Subject: Tracked robot for dismantling graphite stacks

We build remote-handling machines to order, each for a single customer. We need a tracked robot with a long arm that carries its own tools. It will take apart the graphite stacks of shut-down reactors, where people cannot stay. We expect to make about five a year.

The arm must lift 100 kg out to 700 mm from the axis it slews about, and 30 kg at any reach. It needs 1.45 m of level reach from that axis, and its fingertips must get 1.9 m above the floor. The graphite blocks are 250 mm square. The tools are ordinary cordless ones: an angle grinder, a sabre saw and metal shears. Each has a round body 64 mm across with an M8 thread for a side handle, and weighs up to 3 kg. The robot must change them with nobody near.

Doorways are 950 mm wide. Arm aside, the machine may be 1.7 m long with its tools aboard, and the site hoist takes 450 kg. It has to turn on the spot, climb kerbs of 100 mm and travel at 0.4 m/s. It should work for two hours between charges; our chargers give 48 V.

The air is full of graphite dust, which conducts, and there is a radiation field. We must be able to purge the closed hull and check it for contamination without opening it. The stop button has to halt the machine and any running tool without relying on software.

We have a general machine and fabrication shop with welding, painting and 3D printing. Our regular suppliers cover castings, forgings, mouldings in plastic and rubber, extrusions, gears, springs, plating, heat treatment and circuit boards.

---

**Two loads, two postures**

100 kg at full stretch is not possible at this size. With the load 1.53 m out to the side, it tips the robot about the track's outer edge, 0.35 m from the centre, with 100 × 1.18 = 118 kg m, and the arm's own overhang adds about 31. The other 293 kg of the robot resist with only 293 × 0.35 = 103.

Against tipping, the brief's two loads are possible. 30 kg at 1.53 m gives 35 kg m and the arm's own overhang about 31. The other 293 kg resist with 103, a factor of 1.5. 100 kg at 0.7 m gives the same 35, with less overhang. This is why the hull is steel. Hull and tail weigh about 90 kg; in aluminium they would lose some 59 kg and leave a factor of about 1.2. On a slope, or forward or backward with the track's ends raised, the factor is lower, so the controller limits the reach there. It works out both moments from the joints' angles, the motors' currents, the inclinometer and the actuators' sensors, and stops any movement of the arm, the tracks or their ends that would bring the factor below 1.3. Neither this software nor the inclinometer is in the model yet. For this the robot's centre of gravity must still be found, by weighing the first machine level and tilted.

The 100 kg also needs a posture. With the forearm level, the load alone puts 981 N × 0.552 m = 541 N m on the elbow. So the hand hangs and the forearm stays within 45° of plumb, which cuts that to 383. Fingertips at floor level, 700 mm out, need only about 27°. The controller must enforce this from motor currents and an inclinometer.

**A track that changes its length**

A long track steadies the arm but resists turning. With sprocket and idler down, the ground contact is 1,149 mm long on a 600 mm gauge. Turning on the spot at a friction of 0.8 then takes 0.8 × 3,530 × 1.149 / (4 × 0.6) = 1,350 N a track. The drive gives 130 N m / 0.1005 m = 1,290 N continuously.

A fixed short track would turn, but its contact would end at the front road wheel, 320 mm short of the lowered idler. So both ends move. The idler arms lift 36°, and the tail, which holds both track drives, tilts 8° and raises the sprockets 20 mm. Contact shrinks to 564 mm and the turning pull to about 660 N. Three like 3,000 N linear actuators do this.

Raised, the idler carries the tread 141 mm above the floor, enough to mount a 100 mm kerb. Eight road wheels on four rocking bogies spread the weight.

The track is rubber pressed round sixty steel cords. A low tooth at each lug's foot drives, and the tall lug only guides. A die spring, set 9 mm short at 212 N/mm, holds the idler out with 1,900 N. A hard reverse pull can push it to its stop, so the teeth are 14 mm high to stay in mesh.

**Arm joints**

A linear actuator at the shoulder loses its lever over the 140° range. On a 150 mm crank, 1,000 N m would take 6.7 kN at best and 19.5 kN at the ends. Rotary reducers keep their torque throughout.

- **Shoulder:** 100 kg at 0.7 m gives 687 N m. The arm's own 65 kg add about 270 with the forearm at 45°. With the load on the floor the elbow stands further out, and they add about 65 × 9.81 × 0.47 = 300. A size 45 strain wave unit, rated 523, is too small. A cycloidal unit rated 1,000 and 2,500 at peak takes the load, behind two spur stages and a 250 W motor, 2,111:1 in all.
- **Elbow:** about 500 N m with 100 kg, against 523 from a strain wave unit of size 45.
- **Wrist:** 30 kg held level at 0.37 m gives 109 N m, against 382. The rest is for the hand's own weight and cutting forces.
- **Roll:** 30 kg held 150 mm off the axis gives 44 N m, against 60.
- **Turret:** on a 10° side slope the stretched arm asks 980 × sin 10° = 170 N m, against 300. One crossed roller bearing carries everything above it: 2 × 990 / 0.135 = 15 kN, against 54 kN static.

Every arm motor has a spring brake and an absolute encoder. The arm's links are mostly aluminium because their weight counts at the shoulder; the short forearm neck and the elbow's side plate are steel. The upper tube is 190 mm across with a 12 mm wall. It sees only 4 MPa, but the wall has to hold axial M6 threads.

**Holding a dusty block**

The jaws move on parallelogram links and open to 290 mm. A roller screw pulls a bronze crosshead with 14,400 N, and two bell cranks turn this into at least about 2,000 N a jaw. Two faces then hold 981 N from a friction of 0.25. Steel gears, not a belt, join the motor's brake to the screw, so the grip cannot slip when power fails.

**Tools taken by the jaws**

A powered tool changer would bare live contacts to conductive dust, and the gripper would have to be parked first. Instead each tool is strapped into an aluminium carrier with a 100 mm wide box that the jaws grip. Two 8 mm pins, 64 mm apart, enter sockets in the jaws so the tool cannot swivel. Three headed pins hang the carrier in keyholes, and ball plungers keep it there.

A radio relay replaces the trigger. In series with it is a contact that only a transmitter on the jaw holds closed. The magazine sits over the machine's rear, where it balances a forward load.

**Five machines a year**

Patterns and dies do not pay at this volume. Hull and tail are laser-cut, bent and welded from plate, mostly 6 mm, with a 10 mm deck and two milled cheeks of 33 mm. Pin holes and bush seats that welding would pull out of line are finished afterwards. The larger plates' edges would cut hands, so they are rounded to about 1 mm before painting. Arm housings are milled from 6061 block, and round pieces are turned. Gears are hobbed in 42CrMo4. Tracks and tyres do get moulds, since an endless corded band cannot be cut from stock. Reducers, motors, actuators, bearings, cameras and tools are bought.

**Power, stop and wires**

A 48 V, 40 Ah battery holds 1,920 Wh, or 3.2 hours at an estimated average of 600 W. The stop button's two contacts each drop one of two contactors in series. They also cut the rail that releases the arm's brakes, enables the motor bridges and feeds the jaw's transmitter. No processor takes part.

The main fuse stands on the battery's terminal, where the cables' pull could work it loose until it burns. So a cable tie right beside the fuse holds each of them. The main cable's tie sits on a 14 mm block, level with the fuse's top.

The arm's wires pass a slip ring under the turret, loop in the open behind the shoulder, then run inside the links. They lie loose through shoulder and elbow so that each can twist alone. A second slip ring serves the endless roll axis.

**Assembly and service**

Welded hull and tail are pinned together, then get running gear, electronics, turret, arm, covers and magazine, in that order. The magazine's front beam stands over the rear of the deck hatch, only 120 mm above the deck, so the magazine comes off before the 150 mm high battery can be lifted straight out. The electronics tray then slides from under two studs, with both its screws within reach. Hatch lids close on foam squeezed from 3 to 2 mm. Eleven M20 ports serve purging and sampling.

**Check against the brief**

- **100 kg to 700 mm:** close by calculation, but not shown yet. With the forearm at 45° the shoulder sees about 960 of 1,000 N m and the elbow 500 of 523. At floor level the shoulder sees 687 + 300, about 990; an upper tube 100 mm longer would make it about 1,020. Margins this thin must be checked with the parts' true weights; if these are too high, the joint needs a larger reducer.
- **30 kg at any reach:** likewise unproven. Level and fully stretched, the load gives 30 × 9.81 × 1.53 = 450 N m and the arm about 530, together 980 of the shoulder's 1,000, which the same weights must confirm. This sets the upper tube's length. With 30 kg of load and about 50 kg of arm beyond it, 100 mm more would add 80 × 9.81 × 0.1 = 78 N m, and at about 1,060 the reducer would be 6% over its rating.
- **Reach and height:** met, 1.55 m against 1.45 and 2.06 m against 1.9, with the jaws wide open. For the farthest docked tool the wrist must stand 1.00 m from the shoulder, and upper arm and forearm span 0.604 + 0.552 = 1.16 m.
- **250 mm blocks:** opening met, 290 mm. Grip on dusty graphite is to be tested, as its friction is not known. It must hold twice the load, a friction of 0.5; if it cannot, the rubber pads must give way to toothed steel ones that bite into the graphite, tested the same way.
- **Width and length:** met, 850 mm against 950 and 1.5 m against 1.7, with tools docked.
- **Mass:** met by estimate, 360 kg against 450. Lifting eyes for the hoist must still be added.
- **Speed:** met, 0.53 m/s against 0.4.
- **Turning and kerbs:** met by calculation, 660 N against the drive's 1,290 and 141 mm against 100, to be tested.
- **Two hours at 48 V:** met if the average stays near the estimated 600 W; to be tested. The buyer must say whether the chargers suit a lithium-ion battery behind a 10 A fuse.
- **Tool change and stop:** to be tested with each tool running. The only stop button is on the tail, out of the operator's reach. A second one at the controls must open the same circuit without software; how is still to be worked out.
- **Purging:** the ports are there, but the hull's tightness is to be tested. The idler pivots pass through its sides in bushes without seals, so a closed rubber cap covers each pivot's inner end.
- **Dust and radiation:** to be tested. The cameras have radiation-resistant windows, but the electronics have no proven dose life; the buyer must first name the dose.
- **Five a year:** the processes suit it; not costed.

Some weak spots stay open. With the tail down, its motor trough clears the floor by only 40 mm, so loose rubble can catch it; it needs a deflector. The controller must keep the arm off the magazine, by limits still to be written. The idler's spring travel also swings its arm by about 4° either way, so the actuator's sensor gives that angle only roughly; the pivot needs its own. Two M12 holes in the shoulder housing lie 3 mm from its edge, so its foot must be widened. The forearm board's M3 holes leave 2 mm of floor, less under a drill point; shorter studs would allow shallower holes.

**Open points**

The toothed pads, should the grip test call for them, are not in the model that follows.

- **Release waits for:** grip, centre of gravity, the arm's true weights, the operator's stop, the software and inclinometer against tipping, lifting eyes, the chargers, the dose, the weak spots above.

design.py (build123d, millimetres) builds the pieces and their assembly, and ends with product, the parts list, where each made piece names the folder of its shop programs. Part 1 of 6:

FILE: design.py
"""Tracked robot that dismantles reactor graphite: hinged hull, five-axis arm, gripper and tool magazine."""
from collections import namedtuple
from contextlib import contextmanager
from functools import cache
from math import acos, atan2, cos, degrees, dist, hypot, pi, radians, sin, sqrt, tan

from build123d import *


# ---- Pose, in degrees from the arm upright and facing forward, the tail level and the finger links parallel
TURRET_POSE, SHOULDER_POSE, ELBOW_POSE, WRIST_POSE, ROLL_POSE, FINGER_POSE, TAIL_POSE = -87, 12, 0, -8, 180, 18, 8

# ---- Fastener tables
PITCH = {3: 0.5, 4: 0.7, 5: 0.8, 6: 1, 8: 1.25, 10: 1.5, 12: 1.75, 16: 1.5, 20: 1.5, 32: 1.5}
CLEAR = {3: 3.4, 4: 4.5, 5: 5.5, 6: 6.6, 8: 9, 10: 11, 12: 13.5}
CAP_HEAD = {3: 5.5, 4: 7, 5: 8.5, 6: 10, 8: 13, 10: 16, 12: 18}
WASHERS = {5: ("ISO7089", 5.3, 10, 1), 8: ("ISO7093", 8.4, 24, 2), 10: ("ISO7092", 10.5, 18, 1.6)}
BUTTON_HEAD = {4: (7.6, 2.2, 4.6), 5: (9.5, 2.75, 5.75), 6: (10.5, 3.3, 6.15), 8: (14, 4.4, 7.95)}  # ISO 7380: diameter, height, radius of the dome
LEAD_IN, SLIP, TIGHT = 0.5, 0.06, 0.01  # chamfer at fits, play of a spigot or journal, interference of a bearing ring
PEG_D, PEG_SEAT, PEG_OUT, PEG_HOLE = 6, 12, 4, 6.2  # the dowel that clocks a spigot

# ---- Hull: x forward from the turret axis, z above the floor
HALF, NOSE_HALF, WALL, BEND_R = 228, 195, 6, 8
FLOOR, DECK, DECK_T, HULL_REAR, STEP = 85, 305, 10, -505, 75
NOSE = [(STEP, FLOOR), (262, FLOOR), (346, 170), (346, 212), (322, 243), (145, DECK)]
GLACIS_SLOPE = degrees(atan2(NOSE[5][1] - NOSE[4][1], NOSE[4][0] - NOSE[5][0]))
GLACIS = Pos((NOSE[4][0] + NOSE[5][0]) / 2, 0, (NOSE[4][1] + NOSE[5][1]) / 2) * Rot(0, GLACIS_SLOPE, 0)
Hatch = namedtuple("Hatch", "x length width rim along across")  # place and size of the opening, overlap of the lid, screws a side
DECK_HATCH, TAIL_HATCH, NOSE_HATCH = Hatch(-308, 280, 396, 18, 4, 6), Hatch(-638, 208, 410, 16, 4, 6), Hatch(0, 126, 324, 16, 3, 5)
LID_T, GASKET_FREE, GASKET_T = 3, 3, 2  # spacers stop the lids with their closed-cell EPDM foam squeezed by a third
ISOLATOR_AT, RACK_SOCKET_AT, CHARGE_SOCKET_AT, STOP_AT = (8, 120), (-484, -110), (-484, 110), (-776, -150)
STRUT_GROMMET, TAIL_GROMMET, TAIL_PORT, HULL_PORT = (210, 256), (-778, 70), (0, 262), (0, 263)  # cable ways
TAIL_REAR, TAIL_FRONT, TAIL_HALF, TAIL_HINGE = -800, -513, HALF - 0.5, (-540, 113)
SUMP_Z, SUMP_FLAT, SUMP_MOUTH = 64, 32, 68  # the trough in the tail's floor that the track gearmotors stand in
PORT_THREAD, SIDE_PLUG_Z, HULL_PLUGS, TAIL_PLUGS, DECK_PLUG, NOSE_PLUG = 20, 280, (-475, -275), (-653, -549), (122, 165), (165, 193)
RIB_DEPTH, RIB_T, RIB_PITCH, NOSE_TIE_H, NOSE_TIE_PITCH = 24, 8, 36, 50, 72  # behind the rear bogies and the idler pivots
TAIL_RIB_TOP, TAIL_TIE_Y = 40, -25  # the rib under the tail actuator's fork, and the cable tie beside it
TAIL = Pos(TAIL_HINGE[0], 0, TAIL_HINGE[1]) * Rot(0, -TAIL_POSE, 0) * Pos(-TAIL_HINGE[0], 0, -TAIL_HINGE[1])

# ---- Running gear
TRACK_Y, TRACK_W, BAND, TREAD, LUGS, LUG_H, LUG_W = 300, 100, 6, 4, 64, 26, 26
CORD_LINE, CORD_T, CORD_W = 2.5, 1, 92  # on the cord line the track's pitch is 45.07, and the sprocket's 45.10
TOOTH_H, TOOTH_L, TOOTH_W, TOOTH_FLANK = 14, 26, 48, 25  # the drive tooth at the foot of each lug; its length is taken on the cord line
TOOTH_PLAY, NOTCH_W = 0.5, 11  # of a tooth in the sprocket; how far its notch, and its lane in a tyre, reach into the tread
SPLICE_EVERY, SPLICE_PINS = 8, [(-5, -CORD_LINE), (5, -CORD_LINE)]
WHEEL_D, ROLLER_D, SPROCKET_D, WHEEL_W, TYRE_W, SPROCKET_TEETH = 160, 100, 196, 90, 30, 14
WHEEL_Y, WHEEL_Z = TRACK_Y - WHEEL_W / 2, BAND + TREAD + WHEEL_D / 2
Hub = namedtuple("Hub", "d waist bore od width thread pcd screws")  # hub, its bearings, axle thread and cap screws
WHEEL, ROLLER, OUTER_SEAT, TYRE_SLEEVE_T, TYRE_DISH = Hub(72, 62, 25, 52, 15, 20, 62, 4), Hub(54, 38, 17, 35, 10, 16, 44, 6), 75, 3.5, 2
BOGIE_X, BOGIE_Z, BOGIE_ARM, BOGIE_SWING, BOGIE_STOP, BOGIE_STOP_W = (-328, 54), 138, 91, 6, 28, 20
BOGIE_PIN_D, BOGIE_BORE, SLEEVE_D, PIN_FILLET, SPIGOT_D = 30, 34, 40, 2, 20
FLANGE_W, FLANGE_T, FLANGE_HOLES, BEAM_Y, BEAM_T, SLEEVE_L = 76, 8, 58, 240, 10, 86
ROLLER_AT, SPROCKET_AT = (-136, 218), (-684, BAND + TREAD + SPROCKET_D / 2)
DRIVE_AT = tuple((TAIL.inverse() * Pos(SPROCKET_AT[0], 0, SPROCKET_AT[1])).position)[::2]  # the sprocket axis in the level tail
DRIVE_HOLES, SPROCKET_CAP_D, SPROCKET_CAP = (88, 46), 122, (102, 6)
DRIVE_PILOT, DRIVE_BEARINGS, DRIVE_SEAL, DRIVE_THREAD, DRIVE_END_D, KEY_AT = 70, (8, 46), 66, 32, 30, -30.5  # from the tail's side outward
SPROCKET_WEB, SPROCKET_BOLTS, SPROCKET_PILOT, RIM_SEAT_D, RIM_DOWELS, RIM_DOWEL, RIM_DOWEL_SEAT = (61, 79), (58, 6), 40, 88, (106, 3), (10, 60), 9.97
IDLER_PIVOT, IDLER_Y, IDLER_ARM, IDLER_LIFT, CRANK_PIN, PIVOT_PCD = (240, 137), 225, 230, 36, (212, 105), 60
IDLER_DROOP = 90 - degrees(acos((IDLER_PIVOT[1] - WHEEL_Z) / IDLER_ARM))
IDLER_AT = (IDLER_PIVOT[0] + IDLER_ARM * cos(radians(IDLER_DROOP)), WHEEL_Z)
ARM_W, ARM_TOP, ARM_BACK, ARM_END, ROD_D, ROD_END, ROD_KEY_AT, ROD_KEY_L, ROD_KEY_SCREWS = 40, 26, -26, 150, 30, 214, 88, 32, (-21, 21)
HEAD_START, HEAD_TOP = 182, 22
ROD_BORE, ROD_START, ROD_KEY_W, ROD_KEY_FLOOR, SPRING_SEAT, SEAT_T, WIPER_W, PIVOT_BARREL, PIVOT_DEPTH = 34, 47, 8, 11, -8, 4, 4, 44, 50
ROD_FLOAT = 8  # arm and tail move the idler 4 in and 6 out; the rest takes up a track that is 3 too long or too short
SPRING_BORE, REAR_BUSH = 32, ROD_START + ROD_FLOAT + 1  # the hole of a die spring to ISO 10243
STRUT_Y, STRUT_Z, BRACKET_H, STRUT_CLOSED, STRUT_STROKE, FORK_W, FORK_GAP = 218, 292, 45, 271, 100, 33.5, 16.5
TAIL_STRUT_X, STRUT_FORCE = (-782, -485), 3000

# ---- Rails and magazine
RAIL, RAIL_Z, RAIL_D, RAIL_WALL, RAIL_R = [(-690, 318), (-585, 372), (300, 372), (412, 308)], 347, 22, 4, 50
POST_X, POST_Z, POST_R, POST_SCREWS = -356, 191, 44, [(-22, 18), (22, 18)]
POST = [(HALF + FLANGE_T, POST_Z), (RAIL[1][1], POST_Z), (RAIL[1][1], RAIL_Z - RAIL_D / 2)]
SHELF_X, SHELF_T, SHELF_SCREWS = (-125, 40), 5, [(-100, 180), (15, 180)]
BEAM, BEAM_Z, BEAM_X, BEAM_HALF, CLAMP_PITCH, CLAMP_H, BLOCK_H, BLOCK_SEAT = 40, 425, (-430, -516, -654), (394, 358), 34, 30, 18, 11
RAIL_KINK = degrees(atan2(RAIL[1][1] - RAIL[0][1], RAIL[1][0] - RAIL[0][0]))
REAR_MOUNT_Y = RAIL[0][1] + (BEAM_X[2] - RAIL[0][0]) * tan(radians(RAIL_KINK))
RACK_T, RACK_BOLT_Y, RADIO_Y, RADIO_PCD, RACK_CAMERA_Y, RACK_CAMERA_PAN, LEAN, DOCK_LEAN = 8, 130, 50, 32, -218, -50, 14, 9
Cradle = namedtuple("Cradle", "height width toe knee screws")
TALL, LOW = Cradle(265, 72, 40, (75, 145), (42, 102)), Cradle(192, 100, 66, (80, 87), (66, 92))
Station = namedtuple("Station", "x y heading cradle height hanger offset")  # of the carrier: its height, how far its hanger sets it back, and its shift sideways
STATIONS = [Station(-625, -222, 20, TALL, 10, 0, 0), Station(-690, 0, 0, LOW, -12, 60, -20), Station(-535, 245, -29, LOW, -100, 100, 20)]
GRINDER_AT, PACK_SCREWS, DOCK_BUFFERS, DOCK_PINS = (-230, -4), [(-14, 86), (14, 86)], [(0, -30), (0, -125)], [(-36, -40), (36, -40), (0, -88)]
CARRIER_BOX, CARRIER_ENDS, BOX_WALL, CARRIER_T, GUARD_T, TOOL_BED_T = (100, 80), (-148, 85), 3, 10, 3, 5
CARRIER_HALF, CARRIER_TOP, CARRIER_EAR_R, GUARD_HALF, GUARD_TOP, BED_HALF, BED_TOP, BED_KNEE, BED_END = 76, 114, 16, 84, 90, 99, 106, -62, -92
HANGER_BOX, HANGER_ENDS, DOCK_SPACER, DOCK_FACE, DOCK_COLLAR = (100, 60), (-120, -42), 15, 50, 6
BOX_FRONT = CARRIER_T + GUARD_T
BOX_BACK, TOOL_D, TOOL_SEAT_W, TOOL_SEAT_END = BOX_FRONT + CARRIER_BOX[1], 64, 50, BED_END + 2  # a tool's round neck lies in a slot of the box as in a vee
TOOL_AXIS, SAW_AXIS = BOX_BACK + sqrt(TOOL_D ** 2 - TOOL_SEAT_W ** 2) / 2, BOX_FRONT + BOX_WALL + TOOL_D / 2
STRAP_Y, STRAP_W, STRAP_T, STRAP_SCREWS, STRAP_GAP, SAW_SCREW = (-125, -252), 46, 2, 126, 1, (0, -190)  # the gap under its feet lets a strap draw tight
DOCK_DETENTS, DOCK_LIFT, TOOL_SWITCH_AT, TOOL_SWITCH_SCREWS, APRON_SCREWS, SIGN_T = [(-34, -95), (34, -95)], 18, (46, 30), [(0, -15), (0, 15)], [(-22, 26), (22, 26)], 1.5
PACK_HALF, PACK_ENDS, PACK_T, PACK_BUMPER, HOLDER_T, HOLDER_TOP, TOOL_SWITCH_SEAT = 38, (-10, 79), 42, 13, 30, 96, 7.6
GRIP_PIN_D, GRIP_PIN_AT, GRIP_PIN_PITCH, GRIP_PIN_OUT = 8, 10, 64, 13  # two pins key a carrier to the jaws

# ---- Arm. A link's pieces are drawn with X along the link, Y toward its front and Z along its pitch axis.
SHOULDER_Z, UPPER_ARM, FOREARM, SHOULDER_RANGE = 514, 604, 552, (-45, 95)  # at its lowest the elbow's housing still passes over the rails
Reducer = namedtuple("Reducer", "od flange pcd n m body depth out out_d out_pcd out_n out_m bore in_d in_pcd ratio")
CYCLOID = Reducer(189, 16, 175, 12, 8, 160, 42, 30, 130, 96, 10, 10, 16, 48, 34, 171)  # shoulder
WAVE_45 = Reducer(180, 14, 164, 12, 8, 148, 40, 28, 110, 76, 8, 10, 40, 60, 50, 160)  # stock unit of size 45 at turret and elbow
WAVE_40 = Reducer(160, 14, 144, 8, 8, 127, 34, 26, 100, 60, 8, 10, 16, 36, 27, 160)  # stock unit of size 40 at the wrist
SMALL_CYCLOID = Reducer(100, 10, 90, 8, 5, 80, 22, 18, 60, 50, 4, 6, 16, 36, 27, 141)  # roll
INPUT_END, PILOT = 8, 2  # a reducer's input stands out so far, and mating parts overlap it so far
Motor = namedtuple("Motor", "d length case pcd m shaft nose", defaults=[PILOT])  # case: its length without brake and encoder
TURRET_MOTOR, SHOULDER_MOTOR = Motor(65, 136, 95, 48, 5, 34), Motor(68, 165, 120, 48, 5, 42)
ELBOW_MOTOR, WRIST_MOTOR = Motor(62, 170, 129, 48, 5, 34), Motor(62, 145, 104, 48, 5, 32)  # each case begins with a planetary head 35 long
ROLL_MOTOR, JAW_MOTOR = Motor(42, 84, 54, 68, 4, 50, 30), Motor(42, 128, 98, 68, 4, 32)  # the roll motor's planetary head is its nose
MOTOR_SHAFT, MOTOR_PILOT, MOTOR_LEAD = 9.98, 30, 22
FINE, COARSE, PINION, ROLL_PINION = 1.25, 2, 18, 22  # modules and teeth
TURRET_WHEEL, CLUSTER_WHEEL, SHOULDER_WHEEL, ROLL_WHEEL, GRIP_PINION, GRIP_IDLER = 90, 50, 80, 60, 22, 46
SMALL_PULLEY, ELBOW_PULLEY, WRIST_PULLEY = 18, 70, 36  # HTD 5M
TURRET_OFFSET, ROLL_OFFSET = FINE * (PINION + TURRET_WHEEL) / 2, FINE * (ROLL_PINION + ROLL_WHEEL) / 2
CLUSTER_OFFSET = COARSE * (PINION + SHOULDER_WHEEL) / 2
SHOULDER_OFFSET, LOBE_ANGLE = CLUSTER_OFFSET + FINE * (PINION + CLUSTER_WHEEL) / 2, -102
ELBOW_OFFSET, WRIST_OFFSET, JAW_OFFSET = 123, 240, FINE * (GRIP_PINION + GRIP_IDLER)
ELBOW_AT, ELBOW_MOTOR_AT, WRIST_AT, WRIST_MOTOR_AT = (UPPER_ARM, 0), (UPPER_ARM - ELBOW_OFFSET, 0), (FOREARM, 0), (FOREARM - WRIST_OFFSET, 0)
PEDESTAL_D, PEDESTAL_PCD, PEDESTAL_RIM_PCD, PEDESTAL_FOOT, RING_PCD, TURRET_SEAT, SLEW_Z, YOKE_Z = 200, 226, 260, DECK + 15, 186, 312, 352, 405
LINER_SEAT, BUNG_Z, SLEW_SHIM, SHELF_Z, GEAR_CASE_D, GEAR_CASE_BORE, GEAR_CASE_PCD = 15, 371, 0.5, 230, 198, 182, 190
COLLECTOR_D, COLLECTOR_L, COLLECTOR_NECK, COLLECTOR_PILOT, COLLECTOR_SCREWS = 56, 125, 36, 40, [(0, -36), (0, 36)]  # the turret's slip ring
YOKE_FOOT, YOKE_T, YOKE_RIGHT, YOKE_LEFT = YOKE_Z - SHOULDER_Z, 25, -66, 55
YOKE_BOLTS, FOOT_BOLT_Y, FOOT_DOWEL_Y, CABLE_ENTRY, HUB_RIGHT, HUB_D, HUB_NECK = (132, 42), 68, 50, (-25, -113), -56, 144, 63
CHAIN_Z, CHAIN_W, CHAIN_H, CHAIN_PITCH, CHAIN_CHEEK, CHAIN_PIN_D, CHAIN_STRAIGHT, CHAIN_WRAPPED = -5, 62, 9, 20, 5, 3, 3, 7
CHAIN_SCREWS, CHAIN_SCREW_SEAT, HUB_WINDOW_D = [(CHAIN_PITCH / 2, -16), (CHAIN_PITCH / 2, 16)], 1.5, 36
TORQUE_DOWEL, LOCATING_DOWEL, COVER_DOWEL = (16, 50), (12, 40), (6, 20)  # shoulder housing, trunnion housing and gear cover
SHOULDER_SEAT, GEAR_FACE, SHOULDER_MOTOR_FACE, CABLE_FACE, TRUNNION_PCD = 81, 148, 116, -142, 130
TUBE_D, TUBE_BORE, TUBE_PCD, ROOT, TUBE_START, TUBE_END, ROOT_BOLTS = 190, 166, 178, 112, 126, 316, (92, 72)
LIP_BORE, LIP_T, LIP_PCD = 146, 20, 158  # the tube's inner lip, which the head flange is screwed to
ROOT_PEG, TUBE_PEG, CUBE_PEG, NECK_PEG, BOX_PEG = (54, 0), (TUBE_PCD / 2, 0), (0, 58), (0, -38), (62, 0)
CUBE_START, CUBE_END, CUBE_HALF, CUBE_RIGHT, CUBE_WEB, ELBOW_FACE, ELBOW_SEAT, ELBOW_MOTOR_FACE = 331, 429, 78, -37, 60, 130, 76, 106
CUBE_BOLTS, CUBE_BOLT_SEAT = [(y, z) for z in (-22, 11, 44) for y in (-50, 50)], CUBE_START + 10
ELBOW_COVER_H, ELBOW_HUB_RIGHT, NECK_START, NECK_PCD, NECK_BOLTS = 50, -68, 78, 58, (100, 70)
MOTOR_CAP_FOOT, MOTOR_CAP_SEAL, VENT_PLUGS, ELBOW_STEP, EAR_Y, EAR_SCREW_Z, EAR_PAD_T = 3, 1, [(522, -33), (522, 33)], 24, 83, (-30, -19, -8), 4
EAR_SCREWS = [(side * EAR_Y, z) for side in (-1, 1) for z in EAR_SCREW_Z]
BOX_START, BOX_SEAM, BOX_END, BOX_HALF, BOX_RIGHT, BOX_LEFT, BOX_FLOOR = 186, 356, 384, 75, -54, 56, 46
BOX_RELIEF = 7  # at the box's front corner, where the gripper rolls past with the wrist fully bent
CASE_BOLTS, CASE_DOWELS = [(x, y) for x in (286, 332) for y in (-46, 46)], [(366, -45), (366, 45)]
CHEEK_BOLTS, CHEEK_FACE, CAP_PCD, CAP_HATCH_PCD = [(370, y) for y in (-56, -32, 32, 56)], -76, 124, 68
CHEEK_DOWELS, WRIST_LID_DOWELS = [(376, -44), (376, 44)], [(-25, 49.5), (37, -96.5)]
WRIST_SEAT, WRIST_FACE, WRIST_MOTOR_FACE, WRIST_REAR, ROLL_SEAT, WRIST_OPEN, BELT_CASE_END = 78, 112, 104, -60, 74, -46, -96
WRIST_COVER_T, WRIST_STEP, HOOD_TIP_SCREWS = 8, 17, [(286, 0)]  # the hood's tip is screwed from inside
WRIST_LID_SCREWS = [(-54, -96), (-54, 49), (68, -96), (68, 49), (5, -96), (5, 49)]
BELT_CASE_SCREWS, BELT_LID_SCREWS, RING_FOOT, RING_LEAD, JAW_PORT = [(y, z) for y in (-8, 28) for z in (-36, 36)], [(112, -14), (112, 14)], (-68, 10), (-68, -8), (10, -24)
GRIP_IDLER_AT, GRIP_GEAR_Z, GREASE_PORT_D = (JAW_OFFSET / 2, 0), -9, 22
BEARING_FLOAT = 0.5  # either way, of the grip rod's bearing in its seat: more than the roller screw's end play, so it takes no thrust
GRIP_HALF, GRIP_PLATE, GRIP_START, BASE_TOP, BRIDGE, GRIP_ROD, JAW_TIP = 28, 6, 110, 137, (238, 250), (-93, 110), 135
LINK, OUTER_PIVOT, INNER_PIVOT, NUT_PIN, LEVER_MID, FINGER_RANGE, PAD_FACE = 130, (165, 107), (190, 70), 34, 10, (-23.5, 45), 54
NUT_GUIDES, GUIDE_ENDS, THRUST_SEAT = [(-20.5, 0), (20.5, 0)], (130, 245), BASE_TOP - 21
SCREW_LEAD, ROLLER_NUT_D, CROSSHEAD, CROSSHEAD_FLOOR, CROSSHEAD_BORE, SCREW_WIPER_W, LEVER_T, BLOCK_W = 2, 26, 19, -15, 18, 3, 18, 16
PAD_T, JAW_PLATE_T, JAW_BOSS, JAW_SCREW, JAW_DOWELS, JAW_SOCKETS = 4, 3, (72, 0), (99, 0), [(52, -18), (52, 18)], [(126 - GRIP_PIN_PITCH, 0), (126, 0)]
GRIP_SCREWS, GRIP_DOWELS, GRIP_CAMERA_SCREWS = [(124, -30), (124, 30), (244, -15), (244, 15)], [(124, -42), (124, 42)], [(175, -42), (175, 42)]
GRIP_CORNERS, GRIP_COVER, GRIP_COVER_SCREWS, TRANSMITTER_SCREWS = [(GRIP_START, 52), (156, 122)], (7, 60, -9, -1), [(18, -5), (50, -5)], [(1, -27), (1, -13)]
GRIP_SLANT = Pos(*GRIP_CORNERS[0]) * Rot(0, 0, degrees(atan2(GRIP_CORNERS[1][1] - GRIP_CORNERS[0][1], GRIP_CORNERS[1][0] - GRIP_START)))

# ---- Cameras, from their feet
ELBOW_NECK, ELBOW_STALK, ELBOW_HEAD_Z, ELBOW_HEAD_D, ELBOW_HEAD_L, ELBOW_HEAD_PAN, ELBOW_EYE = (52, 18), (72, 82), 119, 68, 68, 43, (-16, 7)
RACK_CASE, RACK_BASE, RACK_COLUMN_TOP, RACK_FOOT_H, RACK_HEAD_D, RACK_HEAD_Y, RACK_HEAD_Z, RACK_LENS_D = (70, 116), (46, 88), 170, 32, 88, (-52, 9), 134, 30

# ---- Electrics
DRIVE_BOARD, MAIN_BOARD, BOARD_T, STANDOFF = (106, 68), (140, 90), 1.6, 8
SUPPLY_PEGS = [(38.8, 24), (60.6, 24)]  # the pegs of a Mega-Fit header
TRAY_X, TRAY_Z, TRAY_T, TRAY_FEET = -147, FLOOR + WALL + 15, 5, (186, 366)
TRAY_DRIVES, TRAY_MAIN, TRAY_CONTACTORS, CONTACTOR_FEET = [(48, y) for y in (-116, 0, 116)], (-46, -92), [(-46, 50), (-46, 130)], 64
ARM_BOARD_AT, FOREARM_BOARD_AT = (385, -14), (238, 0)
BATTERY, BATTERY_X, BATTERY_SCREW, BATTERY_FRAME_T, CONTROLLER_X, CONTROLLER_FEET = (186, 300, 150), -352, 174, 4, -574, 156
BATTERY_STUDS, CONTACTOR_STUDS, CONTROLLER_STUDS, ISOLATOR_STUDS = [(62, -100), (62, 100)], [(0, -13), (0, 13)], [(0, -16), (0, 16)], [(0, -7), (0, 7)]
THROUGH_STUD, FUSED_STUD, CHARGE_STUD, CAMERA_SCREWS, CAMERA_SOCKET, ELBOW_SOCKET = (7, 0), (-8, 0), (-25, 0), [(0, -22), (0, 22)], (-22, 0), (22, 0)
RESISTOR_X, RESISTOR_FEET, TRUNNION_TIE, ROOT_TIE, BELT_TIE, HUB_TIE = 158, (58, 104), (-58, -25), (0, 45), (ELBOW_MOTOR_AT[0] + 38, 0), (0, -30)
FUSE_TIE_Y, FUSE_TIE_H = 38, 14  # a block beside the main fuse lifts the cable's tie to the height of its lug

# ---- Materials and finishes
STEEL, S355, C45, ALLOY, INOX = "mild steel S235", "structural steel S355", "steel C45", "alloy steel 42CrMo4", "stainless steel 304"
ALU, SHEET_ALU = "aluminium 6061-T6", "aluminium 5052-H32"
ORANGE, GREEN, AMBER, BRIGHT, BLACK, WHITE = "#f04a10 paint", "#3d4a2a paint", "#b8802c plastic", "aluminium", "black plastic", "white paint"

PIECES, SHAPES = {}, {}


def made(material, finish, **more):
    """Enters make_<piece> in the list of pieces."""
    def enter(function):
        folder = function.__name__[5:]
        name = folder.replace("_", " ").capitalize()
        PIECES[name] = {"folder": folder, "material": material, "finish": finish, **more}
        SHAPES[name] = cache(function)
        return SHAPES[name]
    return enter


def thread(d, start, end, at=(0, 0), male=False):
    return {"male": male, "d": d, "pitch": PITCH[d], "from": [*at, start], "to": [*at, end]}


# ================================================================ Sketches and features
def polar(radius, angle, at=(0, 0)):
    return at[0] + radius * cos(radians(angle)), at[1] + radius * sin(radians(angle))


def ring(pcd, count, at=(0, 0), start=None):
    """A bolt circle; unless told otherwise it straddles the X axis."""
    return [polar(pcd / 2, (180 / count if start is None else start) + 360 * k / count, at) for k in range(count)]


def grid(length, width, at=(0, 0)):
    return [(at[0] + i * length / 2, at[1] + j * width / 2) for i in (-1, 1) for j in (-1, 1)]


def both(*corners):
    """The corners on the -Y side, followed by their mirror images."""
    return [*corners, *((c[0], -c[1], *c[2:]) for c in corners[::-1])]


def outline(*corners):
    """A face through corners (x, y) or (x, y, radius)."""
    spots, edges = [Vector(*c[:2]) for c in corners], []
    runs = []
    for k, (corner, here) in enumerate(zip(corners, spots)):
        if len(corner) < 3 or not corner[2]:
            runs.append([here])
            continue
        back, on = (spots[k - 1] - here).normalized(), (spots[(k + 1) % len(spots)] - here).normalized()
        half, r = acos(back.dot(on)) / 2, corner[2]
        runs.append([here + back * (r / tan(half)), here + (back + on).normalized() * (r / sin(half) - r), here + on * (r / tan(half))])
    for run, following in zip(runs, runs[1:] + runs[:1]):
        if len(run) == 3:
            edges.append(Edge.make_three_point_arc(*run))
        if (run[-1] - following[0]).length > 1e-6:
            edges.append(Edge.make_line(run[-1], following[0]))
    face = Face(Wire(edges))
    return Sketch() + (face if face.normal_at().Z > 0 else -face)


def panel(x0, x1, y0, y1, r=0):
    return outline((x0, y0, r), (x1, y0, r), (x1, y1, r), (x0, y1, r))


def disc(d, at=(0, 0)):
    return Sketch() + Face(Wire.make_circle(d / 2, Plane(origin=at)))


def wrap(circles, grow=0):
    """The arcs and tangents of a band round circles (x, y, radius), listed anticlockwise."""
    pairs, edges = list(zip(circles, [*circles[1:], circles[0]])), []
    normals = [degrees(atan2(b[1] - a[1], b[0] - a[0]) - acos((a[2] - b[2]) / dist(a[:2], b[:2]))) for a, b in pairs]
    for k, (a, b) in enumerate(pairs):
        sweep = (normals[k] - normals[k - 1]) % 360
        edges.append(Edge.make_three_point_arc(*(polar(a[2] + grow, normals[k - 1] + sweep * f, a) for f in (0, 0.5, 1))))
        edges.append(Edge.make_line(polar(a[2] + grow, normals[k], a), polar(b[2] + grow, normals[k], b)))
    return edges


def lobes(*circles, grow=0):
    return Sketch() + Face(Wire(wrap(circles, grow)))


def keyway(middle, length, width=10):
    """A round-ended slot along Y."""
    return lobes(*((0, middle + end * (length - width) / 2, width / 2) for end in (-1, 1)))


def blend(sketch, r):
    """Rounds every sharp corner of a sketch."""
    face = sketch.face()

    def sharp(vertex):
        a, b = (e.tangent_at(t) for e in face.edges() for t in (0, 1) if (e @ t - Vector(vertex)).length < 1e-4)
        return abs(a.dot(b)) < 0.999
    return Sketch() + face.fillet_2d(r, [v for v in face.vertices() if sharp(v)])


def strip(points, t, r):
    """The section of bent sheet: t thick on the left of the line through points, with inside radius r (one, or one a bend)."""
    spots = [Vector(*p) for p in points]
    ways = [(b - a).normalized() for a, b in zip(spots, spots[1:])]
    radii = [0, *(r if isinstance(r, tuple) else [r] * (len(spots) - 2)), 0]
    near, far = [], []
    for spot, a, b, inside in zip(spots, [ways[0], *ways], [*ways, ways[-1]], radii):
        across, left = Vector(-(a + b).Y, (a + b).X) * (t / (1 + a.dot(b))), a.cross(b).Z > 0
        near.append((spot.X, spot.Y, inside and inside + t * left))
        far.append(((spot + across).X, (spot + across).Y, inside and inside + t * (not left)))
    return outline(*near, *far[::-1])


def short_of(a, b, gap):
    """The point gap from a toward b."""
    return tuple(p + (q - p) * gap / dist(a, b) for p, q in zip(a, b))


BACKLASH = 0.06


def involute(module, teeth):
    """A 20 degree spur gear with a tooth on +X."""
    pitch_r = module * teeth / 2
    base, tip, root = pitch_r * cos(radians(20)), pitch_r + module, pitch_r - 1.25 * module

    def half(r):
        roll = acos(min(base / r, 1))
        return degrees((pi * module / 2 - BACKLASH) / (2 * pitch_r) + tan(radians(20)) - radians(20) - tan(roll) + roll)
    start, edges = max(base, root), []
    for k in range(teeth):
        mid = 360 * k / teeth
        for side in (-1, 1):
            edges.append(Edge.make_three_point_arc(*(polar(r, mid + side * half(r)) for r in (start, pitch_r, tip))))
            if base > root:
                edges.append(Edge.make_line(polar(root, mid + side * half(base)), polar(base, mid + side * half(base))))
        edges.append(Edge.make_three_point_arc(*(polar(tip, mid + side * half(tip)) for side in (-1, 0, 1))))
        edges.append(Edge.make_line(polar(root, mid + half(start)), polar(root, mid + 360 / teeth - half(start))))
    face = Face(Wire.combine(edges)[0])
    return Sketch() + (face if face.normal_at().Z > 0 else -face)


def pad(sketch, z0, z1, plane=Plane.XY, mode=Mode.ADD):
    """Extrudes a sketch from z0 to z1 along the plane's normal."""
    extrude(plane.offset(min(z0, z1)) * sketch, amount=abs(z1 - z0), dir=plane.z_dir, mode=mode)


def pocket(sketch, z0, z1, plane=Plane.XY):
    pad(sketch, z0, z1, plane, Mode.SUBTRACT)


def holes(points, d, z0, z1, plane=Plane.XY):
    pocket(Sketch() + [disc(d, p) for p in points], z0, z1, plane)


def bore(d, z0, z1, at=(0, 0), plane=Plane.XY):
    """A seat from its mouth at z0 to z1, with a lead-in."""
    way = LEAD_IN if z1 > z0 else -LEAD_IN
    turned((0, z0), (d + 2 * LEAD_IN, z0), (d, z0 + way), (d, z1), (0, z1), place=plane.location * Pos(*at), mode=Mode.SUBTRACT)


def drill_point(d, z, way, at, plane=Plane.XY):
    turned((0, z), (d, z), (0, z + way * 0.3 * d), place=plane.location * Pos(*at), mode=Mode.SUBTRACT)


def peg_seat(at, face, inward, plane=Plane.XY):
    bore(PEG_D, face, face + inward * PEG_SEAT, at, plane)
    drill_point(PEG_D, face + inward * PEG_SEAT, inward, at, plane)


def peg_hole(at, face, inward, plane=Plane.XY):
    floor = face + inward * (PEG_OUT + 0.5)
    holes([at], PEG_HOLE, face, floor, plane)
    drill_point(PEG_HOLE, floor, inward, at, plane)


def turned(*corners, place=Location(), mode=Mode.ADD):
    """Revolves corners (diameter, z) or (diameter, z, chamfer) about Z."""
    spots, points = [(c[0] / 2, c[1]) for c in corners], []
    for k, corner in enumerate(corners):
        points += [short_of(spots[k], spots[(k + n) % len(spots)], corner[2]) for n in (-1, 1)] if len(corner) > 2 else [spots[k]]
    revolve(place * Plane.XZ.location * outline(*points), Axis.Z.located(place), mode=mode)


def plate(sketch, t, *drillings, z=0):
    """A flat piece, with (points, diameter) for each set of holes."""
    with BuildPart() as flat:
        pad(sketch, z, z + t)
        for points, d in drillings:
            holes(points, d, z, z + t)
    return flat.part


def spun(*corners):
    """A piece that is only turned."""
    with BuildPart() as piece:
        turned(*corners)
    return piece.part


def sleeve(inside, outside, z0, z1):
    return spun((inside, z0), (outside, z0), (outside, z1), (inside, z1))


CENTRE, END, SIDE, FRONT = [(0, 0)], Plane.YZ, Plane.XZ, Plane.ZX


# ================================================================ Hull and tail
def hatch_edge(hatch, grow=0, x=0):
    return panel(x - hatch.length / 2 - grow, x + hatch.length / 2 + grow, -hatch.width / 2 - grow, hatch.width / 2 + grow, 8)


def hatch_screws(hatch, x=0):
    length, width = hatch.length + hatch.rim, hatch.width + hatch.rim
    return [(x + length * (i / (hatch.along - 1) - 0.5), width * (j / (hatch.across - 1) - 0.5))
            for i in range(hatch.along) for j in range(hatch.across) if i in (0, hatch.along - 1) or j in (0, hatch.across - 1)]


def flange_screws():
    return [p for at in (*((x, BOGIE_Z) for x in BOGIE_X), ROLLER_AT) for p in grid(FLANGE_HOLES, FLANGE_HOLES, at)]


def hull_section():
    return outline((-HALF, FLOOR, BEND_R + WALL), (HALF, FLOOR, BEND_R + WALL), (HALF, DECK - DECK_T), (-HALF, DECK - DECK_T))


@made(STEEL, ORANGE)
def make_hull_tub():
    with BuildPart() as tub:
        pad(strip([(-HALF, DECK - DECK_T), (-HALF, FLOOR), (HALF, FLOOR), (HALF, DECK - DECK_T)], WALL, BEND_R), HULL_REAR + WALL, STEP - WALL, END)
        holes([p for p in flange_screws() if p[0] < STEP] + [(POST_X + x, POST_Z + z) for x, z in POST_SCREWS], 6, -HALF, HALF, SIDE)
        holes([(x, SIDE_PLUG_Z) for x in HULL_PLUGS], PORT_THREAD, -HALF, HALF, SIDE)
        holes([(x, BOGIE_Z) for x in BOGIE_X], SPIGOT_D, -HALF, HALF, SIDE)
        holes(grid(*TRAY_FEET, (TRAY_X, 0)) + both((BATTERY_X, BATTERY_SCREW)), 6, FLOOR, FLOOR + WALL)
    return tub.part


@made(STEEL, ORANGE)
def make_hull_rib():
    """A pair takes a rear bogie's moment from the wall to floor and deck; the front bogies stand on the bulkhead"""
    low, high = FLOOR + WALL, DECK - DECK_T
    return plate(outline((-RIB_DEPTH, low), (-BEND_R, low), (0, low + BEND_R), (0, high), (-RIB_DEPTH, high)), RIB_T, z=-RIB_T / 2)


@made(STEEL, ORANGE)
def make_nose_tie():
    """A pair joins the nose's sides before and behind the idler pivots, and takes the tracks' overhung pull as push and pull"""
    return plate(panel(WALL - NOSE_HALF, NOSE_HALF - WALL, -NOSE_TIE_H / 2, NOSE_TIE_H / 2), WALL, z=-WALL / 2)


@made(STEEL, ORANGE)
def make_rear_bulkhead():
    return plate(hull_section(), WALL, ([HULL_PORT], 50))


@made(STEEL, ORANGE)
def make_front_bulkhead():
    return plate(hull_section() - panel(-165, 165, FLOOR + 30, DECK - 45, 20) - panel(-105, 105, 200, DECK), WALL,
                 ([(side * STRUT_GROMMET[0], STRUT_GROMMET[1]) for side in (-1, 1)], 16))


@made(STEEL, ORANGE)
def make_deck():
    edge = outline(*both((HULL_REAR, -HALF), (STEP, -HALF), (STEP, -NOSE_HALF), (NOSE[-1][0], -NOSE_HALF)))
    return plate(edge - hatch_edge(DECK_HATCH, x=DECK_HATCH.x), DECK_T, (CENTRE, PEDESTAL_D + 0.5), (ring(PEDESTAL_PCD, 8), 10), (ring(PEDESTAL_RIM_PCD, 8, start=0), 5),
                 (hatch_screws(DECK_HATCH, DECK_HATCH.x), 5), ([RACK_SOCKET_AT, CHARGE_SOCKET_AT], 20), (both(*SHELF_SCREWS), 8), (both(DECK_PLUG), PORT_THREAD))


@made(STEEL, ORANGE)
def make_nose_side():
    corners = [(*p, BEND_R + WALL) if k in (1, 2, 4) else p for k, p in enumerate(NOSE)]
    return plate(outline(*corners, (NOSE[-1][0], DECK - DECK_T), (STEP, DECK - DECK_T)), WALL, (ring(PIVOT_PCD, 6, IDLER_PIVOT), 6), ([IDLER_PIVOT], PIVOT_BARREL + 0.3))


@made(STEEL, ORANGE)
def make_nose_floor():
    with BuildPart() as skin:
        pad(strip([*NOSE[:3], short_of(NOSE[3], NOSE[2], 2.2)], WALL, BEND_R), WALL - NOSE_HALF, NOSE_HALF - WALL, SIDE)
        holes(grid(*RESISTOR_FEET, (RESISTOR_X, 0)), 5, FLOOR, FLOOR + WALL)
        holes([NOSE_PLUG], PORT_THREAD, NOSE[2][0] - WALL, NOSE[2][0], END)
    return skin.part


@made(STEEL, ORANGE)
def make_glacis():
    with BuildPart() as skin:  # both ends stop short, as weld grooves
        pad(strip([short_of(NOSE[3], NOSE[4], 2.2), NOSE[4], short_of(NOSE[5], NOSE[4], 2.2)], WALL, BEND_R), WALL - NOSE_HALF, NOSE_HALF - WALL, SIDE)
        pocket(hatch_edge(NOSE_HATCH), -WALL - 1, 1, Plane(GLACIS))
        holes(hatch_screws(NOSE_HATCH), 5, -WALL - 1, 1, Plane(GLACIS))
    return skin.part


@made(STEEL, ORANGE)
def make_hull_cheek():
    edge = outline((STEP, FLOOR + 7), (150, FLOOR + 7, 15), (168, 140, 40), (168, 192, 25), (STEP, 232))
    return plate(edge, HALF - NOSE_HALF, ([p for p in flange_screws() if p[0] > STEP], 6))


def lid(hatch, *drillings):
    return plate(hatch_edge(hatch, hatch.rim), LID_T, (hatch_screws(hatch), 5.8), *drillings)


def gasket(hatch):
    return plate(hatch_edge(hatch, hatch.rim) - hatch_edge(hatch), GASKET_FREE, (hatch_screws(hatch), 8))


@made(SHEET_ALU, ORANGE)
def make_deck_lid():
    return lid(DECK_HATCH)


@made(SHEET_ALU, ORANGE)
def make_tail_lid():
    return lid(TAIL_HATCH)


@made(SHEET_ALU, ORANGE)
def make_nose_lid():
    return lid(NOSE_HATCH, ([ISOLATOR_AT], 22.3))


@made("foam", "black rubber")
def make_deck_gasket():
    return gasket(DECK_HATCH)


@made("foam", "black rubber")
def make_tail_gasket():
    return gasket(TAIL_HATCH)


@made("foam", "black rubber")
def make_nose_gasket():
    return gasket(NOSE_HATCH)


def tail_profile(r=0):
    sump = [(round(DRIVE_AT[0]) + x, z, r) for x, z in ((-SUMP_MOUTH, FLOOR), (-SUMP_FLAT, SUMP_Z), (SUMP_FLAT, SUMP_Z), (SUMP_MOUTH, FLOOR))]
    sump[0], sump[-1] = ((x, z, r and r - WALL) for x, z, _ in (sump[0], sump[-1]))
    return [(TAIL_REAR, DECK - WALL), (TAIL_REAR, FLOOR, r), *sump, (TAIL_FRONT, FLOOR, r), (TAIL_FRONT, DECK - WALL)]


@made(STEEL, ORANGE)
def make_tail_skin():
    with BuildPart() as skin:
        pad(strip(tail_profile(), WALL, BEND_R), WALL - TAIL_HALF, TAIL_HALF - WALL, SIDE)
        holes([TAIL_PORT], 50, TAIL_FRONT - WALL, TAIL_FRONT, END)
        holes(both((CONTROLLER_X, CONTROLLER_FEET / 2)), 6, FLOOR, FLOOR + WALL)
    return skin.part


@made(STEEL, ORANGE)
def make_tail_side():
    return plate(outline(*tail_profile(BEND_R + WALL)), WALL, ([DRIVE_AT], DRIVE_PILOT + 0.1), (grid(*DRIVE_HOLES, DRIVE_AT), CLEAR[8]), ([TAIL_HINGE], 18),
                 ([(x, SIDE_PLUG_Z) for x in TAIL_PLUGS], PORT_THREAD))


@made(STEEL, ORANGE)
def make_tail_rim():
    return plate(panel(TAIL_REAR, TAIL_FRONT, -TAIL_HALF, TAIL_HALF) - hatch_edge(TAIL_HATCH, x=TAIL_HATCH.x), WALL,
                 (hatch_screws(TAIL_HATCH, TAIL_HATCH.x), 5), ([STOP_AT], 22.3), ([TAIL_GROMMET], 16))


@made(STEEL, ORANGE)
def make_tail_rib():
    """Stands under the actuator's fork, and takes its moment from the rim down the rear wall to the floor"""
    low, high = FLOOR + WALL, DECK - WALL
    return plate(outline((BEND_R, low), (RIB_DEPTH, low), (TAIL_RIB_TOP, high), (0, high), (0, low + BEND_R)), RIB_T, z=-RIB_T / 2)


@made(INOX, "stainless steel")
def make_tail_lug():
    return plate(outline((-572, FLOOR, 5), (-480, FLOOR, 5), (-480, 150, 5), (-512, 178, 5), (-572, 145, 5)), FLANGE_T, ([TAIL_HINGE], 28))


@made(INOX, "stainless steel", threads=[thread(16, -7.5, -18, male=True)])
def make_tail_pin():
    with BuildPart() as pin:
        turned((0, -26), (13, -26), (13, -18), (16, -18, 1), (16, -7.5), (13.6, -7.5), (13.6, -5), (18 - SLIP, -5, 0.3), (18 - SLIP, 0),
               (25 - SLIP, 0, LEAD_IN), (25 - SLIP, FLANGE_T + 1.2), (48, FLANGE_T + 1.2), (48, 14, 1), (0, 14))
        for side in (-1, 1):  # a 10 mm spanner holds the pin here while its nut is tightened
            pocket(panel(-8, 8, side * 5, side * 8), -26, -19)
    return pin.part


@made(INOX, "stainless steel")
def make_strut_bracket():
    with BuildPart() as fork:
        pad(outline(*both((-BRACKET_H, -15), (12, -15, 12))), -FORK_W / 2, FORK_W / 2)
        pocket(panel(-17, 13, -16, 16), -FORK_GAP / 2, FORK_GAP / 2)
        holes(CENTRE, 10.1, 0, FORK_W)
        holes(CENTRE, 8, 0, -FORK_W)
        holes([(-31, 0)], 14, -FORK_W, FORK_W)
    return fork.part


@made(INOX, "stainless steel")
def make_strut_eye():
    return plate(outline(*both((-BRACKET_H, -18), (6 - BRACKET_H, -18), (9 - BRACKET_H, -15), (13, -15, 12))), 15, (CENTRE, 10.1), z=-7.5)


# ================================================================ Running gear
def track_wheels():
    return [(*SPROCKET_AT, SPROCKET_D / 2), (*IDLER_AT, WHEEL_D / 2), (*ROLLER_AT, ROLLER_D / 2)]


def track_places(shift):
    """One place a lug on the track's inner face, evenly spaced along the cords, X along it and Y inward; the first lies behind the sprocket."""
    edges = wrap(track_wheels(), CORD_LINE)
    length = sum(e.length for e in edges)
    for k in range(LUGS):
        s = (edges[0].length - pi * (SPROCKET_D / 2 + CORD_LINE) / 2 + length * (k + shift) / LUGS) % length
        for edge in edges:
            if s <= edge.length:
                way = edge % (s / edge.length)
                yield Pos(edge @ (s / edge.length)) * Rot(0, 0, degrees(atan2(way.Y, way.X))) * Pos(0, CORD_LINE)
                break
            s -= edge.length


def track_splices():
    return list(track_places(0))[::SPLICE_EVERY]


def make_track_cords():
    """Sixty steel cords side by side, which the peak pull of 2650 N stretches by 0.07 %. The ends of the splice pins carry them in the mould."""
    with BuildPart() as ply:
        pad(lobes(*track_wheels(), grow=CORD_LINE + CORD_T / 2) - lobes(*track_wheels(), grow=CORD_LINE - CORD_T / 2), -CORD_W / 2, CORD_W / 2)
        pad(Sketch() + [p * disc(3, at) for p in track_splices() for at in SPLICE_PINS], -TRACK_W / 2 - 1, TRACK_W / 2 + 1)
    return ply.part


def track_tooth():
    """A tooth of the rack that meshes with the sprocket; the cords are its pitch line."""
    foot, top = (TOOTH_L / 2 - (y + CORD_LINE) * tan(radians(TOOTH_FLANK)) for y in (-0.5, TOOTH_H))
    return outline((-foot, -0.5), (foot, -0.5), (top, TOOTH_H), (-top, TOOTH_H))


@made("rubber NR", "#a8783c plastic")
def make_track():
    """The teeth drive, and are high enough to stay in mesh when a reverse pull takes the idler to its stop.
    The tall lugs only guide: they run free between the two treads of every wheel, the sprocket's too."""
    inner, lane = lobes(*track_wheels()), TRACK_W / 5
    belt = lobes(*track_wheels(), grow=BAND + TREAD) - inner
    groove, lug = outline((-2.5, -BAND), (2.5, -BAND), (5, -BAND - TREAD - 1), (-5, -BAND - TREAD - 1)), outline((-13, -1), (13, -1), (8, LUG_H), (-8, LUG_H))
    with BuildPart() as track:
        outer = belt - [p * groove for p in track_places(0.45)]
        pad(belt - [p * groove for p in track_places(0.54)], 2 - lane, lane - 2)
        for side in (-1, 1):
            pad(lobes(*track_wheels(), grow=BAND + 1) - inner, side * (lane - 2), side * (lane + 2))
            pad(outer, side * (lane + 2), side * TRACK_W / 2)
        pad(Sketch() + [p * track_tooth() for p in track_places(0)], -TOOTH_W / 2, TOOTH_W / 2)
        pad(Sketch() + [p * lug for p in track_places(0)] - [p * panel(-1, 1, 2, LUG_H + 1) for p in track_splices()], -LUG_W / 2, LUG_W / 2)
        add(make_track_cords(), mode=Mode.SUBTRACT)
    return track.part

def tyre(d, size):
    """Both treads are moulded onto the blasted and primed hub in one, and the sleeve between them locks into its waist."""
    r, seat, lane, groove = d / 2, size.d / 2, d / 2 - TOOTH_H - 1.5, min(size.d / 2 + TYRE_SLEEVE_T, d / 2 - LUG_H - 1.5)
    half = [(size.waist / 2, TYRE_W - TYRE_SLEEVE_T), (seat, TYRE_W - TYRE_SLEEVE_T), (seat, TYRE_DISH), (r - 20, TYRE_DISH), (r - 14, 0),
            (r, 0, 5), (r, TYRE_W - NOTCH_W, 1), (lane, TYRE_W - NOTCH_W, 1), (lane, TYRE_W, 3), (groove, TYRE_W, 1)]
    with BuildPart() as part:
        revolve(SIDE * outline(*half, *((c[0], WHEEL_W - c[1], *c[2:]) for c in half[::-1])), Axis.Z)
    return part.part


@made("rubber NR", AMBER)
def make_wheel_tyre():
    return tyre(WHEEL_D, WHEEL)


@made("rubber NR", AMBER)
def make_roller_tyre():
    return tyre(ROLLER_D, ROLLER)


def sprocket_notch():
    """Its flanks are involutes to the pitch circle of the track's cords, so a tooth rolls into it and out of it with its play kept."""
    pitch_r, flank = SPROCKET_D / 2 + CORD_LINE, radians(TOOTH_FLANK)
    base = pitch_r * cos(flank)

    def point(r, side):
        roll = acos(min(base / r, 1))
        return polar(r, side * degrees((TOOTH_L / 2 + TOOTH_PLAY) / pitch_r - tan(flank) + flank + tan(roll) - roll))
    root, mouth = SPROCKET_D / 2 - TOOTH_H - TOOTH_PLAY, SPROCKET_D / 2 + 1
    edges = [Edge.make_three_point_arc(*(point(r, side) for r in (base, (base + mouth) / 2, mouth))) for side in (-1, 1)]
    edges += [Edge.make_line(point(root, side), point(base, side)) for side in (-1, 1)]
    edges += [Edge.make_three_point_arc(*(point(r, side) for side in (-1, 0, 1))) for r in (root, mouth)]
    return Sketch() + Face(Wire.combine(edges)[0])


@made("PA6", "#b88a24 plastic")
def make_sprocket_rim():
    """Cut from cast nylon. Seven notches of each rim carry. z = 0 lies on the hub's flange."""
    r, reach = SPROCKET_D / 2, (RIM_DOWEL[1] - WHEEL_W) / 2 + TYRE_W + 1
    with BuildPart() as rim:
        revolve(SIDE * outline((0, 0), (r, 0), (r, TYRE_W, 5), (0, TYRE_W)), Axis.Z)
        pocket(Sketch() + [Rot(0, 0, 360 * k / SPROCKET_TEETH) * sprocket_notch() for k in range(SPROCKET_TEETH)], 0, NOTCH_W)
        bore(RIM_SEAT_D, 0, TYRE_W)
        pocket(disc(SPROCKET_CAP_D + 1), TYRE_W - 1, TYRE_W)
        holes(ring(*SPROCKET_CAP), CLEAR[5], 0, TYRE_W)
        for at in ring(*RIM_DOWELS, start=0):  # they carry the torque
            holes([at], RIM_DOWEL[0] + 0.2, 0, reach)
            drill_point(RIM_DOWEL[0] + 0.2, reach, 1, at)
    return rim.part


def hub(size):
    seat, land = size.od - TIGHT, TYRE_W - TYRE_SLEEVE_T
    with BuildPart() as part:
        turned((seat, 0, LEAD_IN), (size.d, 0, LEAD_IN), (size.d, land), (size.waist, land), (size.waist, WHEEL_W - land), (size.d, WHEEL_W - land),
               (size.d, WHEEL_W - 1, LEAD_IN), (seat, WHEEL_W - 1, LEAD_IN), (seat, OUTER_SEAT - size.width), (size.od - 5, OUTER_SEAT - size.width),
               (size.od - 5, size.width), (seat, size.width))
        holes(ring(size.pcd, size.screws), 4, WHEEL_W - 12, WHEEL_W)
    return part.part


@made(ALU, BRIGHT)
def make_wheel_hub():
    return hub(WHEEL)


@made(ALU, BRIGHT)
def make_roller_hub():
    return hub(ROLLER)


def bearing_spacer(size):
    """Lets the axle nut clamp both inner rings without loading the balls"""
    return sleeve(size.bore + 1, size.bore + 6, size.width, OUTER_SEAT - size.width)


@made(S355, "steel")
def make_wheel_spacer():
    return bearing_spacer(WHEEL)


@made(S355, "steel")
def make_roller_spacer():
    return bearing_spacer(ROLLER)


@made(SHEET_ALU, ORANGE)
def make_wheel_cap():
    return plate(disc(WHEEL.d - 1), 2, (ring(WHEEL.pcd, WHEEL.screws), CLEAR[4]))


@made(SHEET_ALU, ORANGE)
def make_roller_cap():
    return plate(disc(ROLLER.d - 1), 2, (ring(ROLLER.pcd, ROLLER.screws), CLEAR[4]))


@made(SHEET_ALU, ORANGE)
def make_sprocket_cap():
    return plate(disc(SPROCKET_CAP_D), 2, (ring(*SPROCKET_CAP), CLEAR[5]))


def axle(size, root, spigot):
    """A stub axle whose shoulder stands on y = root; z = 0 is the wheel's inner face."""
    z, seat, relief, end = root - WHEEL_Y, size.bore + TIGHT, size.thread - 2.4, OUTER_SEAT + 13
    return spun((0, z - spigot), (SPIGOT_D - SLIP, z - spigot, LEAD_IN), (SPIGOT_D - SLIP, z), (size.bore + 6, z), (size.bore + 6, 0), (seat, 0),
                (seat, OUTER_SEAT - 0.5, 0.4), (relief, OUTER_SEAT - 0.5), (relief, OUTER_SEAT + 2.5), (size.thread, OUTER_SEAT + 2.5), (size.thread, end, 1), (0, end))


def axle_thread(size):
    return [thread(size.thread, OUTER_SEAT + 2.5, OUTER_SEAT + 13, male=True)]


@made(S355, "steel", threads=axle_thread(WHEEL))
def make_wheel_axle():
    return axle(WHEEL, BEAM_Y + BEAM_T, BEAM_T - 2)


@made(S355, "zinc steel", threads=axle_thread(WHEEL))
def make_idler_axle():
    return axle(WHEEL, IDLER_Y + ARM_W / 2, ARM_W - 2)


@made(S355, "steel", threads=axle_thread(ROLLER))
def make_roller_axle():
    return axle(ROLLER, HALF + FLANGE_T, FLANGE_T - 3)


@made(STEEL, "zinc steel")
def make_axle_flange():
    return plate(panel(-FLANGE_W / 2, FLANGE_W / 2, -FLANGE_W / 2, FLANGE_W / 2, 5), FLANGE_T, (CENTRE, SPIGOT_D + 0.2), (grid(FLANGE_HOLES, FLANGE_HOLES), CLEAR[6]))


@made(S355, "zinc steel")
def make_bogie_stop():
    return plate(panel(-BOGIE_STOP_W / 2, BOGIE_STOP_W / 2, FLANGE_T, BEAM_Y + BEAM_T - HALF), 10)


@made(S355, "steel")
def make_bogie_pin():
    """Its spigot goes on through the flange into the hull's wall, so that the screws carry no shear"""
    collar, end = BEAM_Y - HALF, BEAM_Y - HALF + SLEEVE_L + 0.4
    journal, rim = (BOGIE_PIN_D - SLIP) / 2, SLEEVE_D / 2 + 1
    with BuildPart() as pin:
        revolve(SIDE * outline((0, FLANGE_T), (rim, FLANGE_T), (rim, collar), (journal, collar, PIN_FILLET), (journal, end - 1), (journal - 1, end), (0, end)), Axis.Z)
        turned((0, -WALL), (SPIGOT_D - SLIP, -WALL, LEAD_IN), (SPIGOT_D - SLIP, FLANGE_T), (0, FLANGE_T))
        holes(CENTRE, 8, end - 20, end)
    return pin.part


@made(S355, GREEN)
def make_bogie_beam():
    drop, notch = WHEEL_Z - BOGIE_Z, BOGIE_STOP - 1.7
    top, mouth = (BOGIE_STOP_W / 2 / cos(radians(BOGIE_SWING)) + y * tan(radians(BOGIE_SWING)) for y in (notch, 40))
    edge = lobes((-BOGIE_ARM, drop, 21), (BOGIE_ARM, drop, 21), (0, 0, 30))
    crotch = outline((-top, -notch), (top, -notch), (mouth, -40), (70, -70), (-70, -70), (-mouth, -40))  # the flanks of its notch come to lie flat on the stop
    return plate(edge - crotch, BEAM_T, (CENTRE, SLEEVE_D + 0.2), ([(-BOGIE_ARM, drop), (BOGIE_ARM, drop)], SPIGOT_D + 0.2))


@made(S355, GREEN)
def make_bogie_sleeve():
    return spun((BOGIE_BORE, 0, LEAD_IN), (SLEEVE_D, 0, LEAD_IN), (SLEEVE_D, SLEEVE_L, LEAD_IN), (BOGIE_BORE, SLEEVE_L, LEAD_IN))


@made(INOX, "stainless steel")
def make_pivot_cap():
    with BuildPart() as cap:
        turned((8.4, 0), (SLEEVE_D - 1, 0), (SLEEVE_D - 1, 4), (8.4, 4))
        pocket(panel(-20, 20, -1.75, 1.75) + panel(-1.75, 1.75, -20, 20), 3, 4)
    return cap.part


@made(C45, GREEN)
def make_idler_pivot():
    with BuildPart() as pivot:  # z = 0 lies on the nose's side
        turned((ROD_BORE, -PIVOT_DEPTH, LEAD_IN), (PIVOT_BARREL, -PIVOT_DEPTH, 1), (PIVOT_BARREL, 0), (76, 0, LEAD_IN), (76, 6, LEAD_IN), (ROD_BORE, 6, LEAD_IN))
        holes(ring(PIVOT_PCD, 6), CLEAR[6], 0, 6)
    return pivot.part


@made(S355, GREEN)
def make_idler_shaft():
    arm, end = IDLER_Y - ARM_W / 2 - NOSE_HALF, -PIVOT_DEPTH - 0.2
    with BuildPart() as shaft:
        turned((0, end), (ROD_D - SLIP, end, 1), (ROD_D - SLIP, 6.2), (40, 6.2), (40, arm), (11.8, arm), (11.8, arm + 2.5, LEAD_IN), (0, arm + 2.5))
        holes(CENTRE, 8, end, end + 22)
    return shaft.part


@made(S355, GREEN)
def make_idler_arm():
    side = ARM_W / 2
    with BuildPart() as arm:
        pad(outline(*both((-ARM_TOP, 9 - side), (9 - ARM_TOP, -side), (ARM_TOP - 9, -side), (ARM_TOP, 9 - side))), ARM_BACK, ARM_END, END)
        holes(CENTRE, SPRING_BORE, ARM_BACK, ARM_END, END)  # spring, bushes and rod
        holes(CENTRE, ROD_BORE, REAR_BUSH, ARM_END, END)
        bore(37, ARM_END, ARM_END - WIPER_W, plane=END)
        holes(CENTRE, 12, 0, side)
        pocket(keyway(ROD_KEY_AT, ROD_KEY_L + 0.1, ROD_KEY_W + 0.05), -ARM_TOP, ARM_TOP, FRONT)
        holes([(0, ROD_KEY_AT + x) for x in ROD_KEY_SCREWS], 4, -ARM_TOP, ARM_TOP, FRONT)
    return arm.part


@made(S355, GREEN)
def make_idler_arm_plug():
    return plate(disc(SPRING_BORE - 0.2), 12, (CENTRE, 12))  # takes the screw that sets the spring


@made(S355, "steel")
def make_spring_seat():
    return plate(disc(SPRING_BORE - 1), SEAT_T)


@made(C45, "zinc steel")
def make_guide_key():
    with BuildPart() as key:  # z = 0 lies on the arm; it keeps the rod from turning and ends its travel
        pad(keyway(0, 52, 12), 0, 2)
        pad(keyway(0, ROD_KEY_L, ROD_KEY_W), ROD_KEY_FLOOR + 0.3 - ARM_TOP, 0)
        holes([(0, y) for y in ROD_KEY_SCREWS], CLEAR[4], 0, 2)
    return key.part


@made(S355, "zinc steel")
def make_tension_rod():
    with BuildPart() as rod:
        turned((0, ROD_START), (ROD_D - SLIP, ROD_START, 1), (ROD_D - SLIP, ROD_END, 1), (0, ROD_END))
        for side in (-1, 1):
            pocket(keyway(ROD_KEY_AT, ROD_KEY_L + 2 * ROD_FLOAT, ROD_KEY_W + 0.1), side * ROD_KEY_FLOOR, side * ROD_D, END)
    return rod.part


@made(S355, "zinc steel")
def make_idler_head():
    """The rod and the idler's axle are socketed in this block, and then welded."""
    with BuildPart() as head:
        pad(outline((HEAD_START, -HEAD_TOP, 2), (IDLER_ARM + 24, -HEAD_TOP, 18), (IDLER_ARM + 24, HEAD_TOP, 2), (HEAD_START, HEAD_TOP, 2)), -ARM_W / 2, ARM_W / 2)
        bore(ROD_D, HEAD_START, ROD_END, plane=END)
        holes([(IDLER_ARM, 0)], SPIGOT_D, -ARM_W / 2, ARM_W / 2)
    return head.part


@made(S355, "zinc steel")
def make_idler_crank():
    x, y = CRANK_PIN
    edge = outline((x - 10, HEAD_TOP), (IDLER_ARM + 22, HEAD_TOP), (x + 32, y + 13, 26), (x - 12, y + 13, 11), (x - 12, y - 10, 10), (x - 3, y - 22, 12))
    return plate(edge, 15, ([CRANK_PIN], 10.1), z=-7.5)
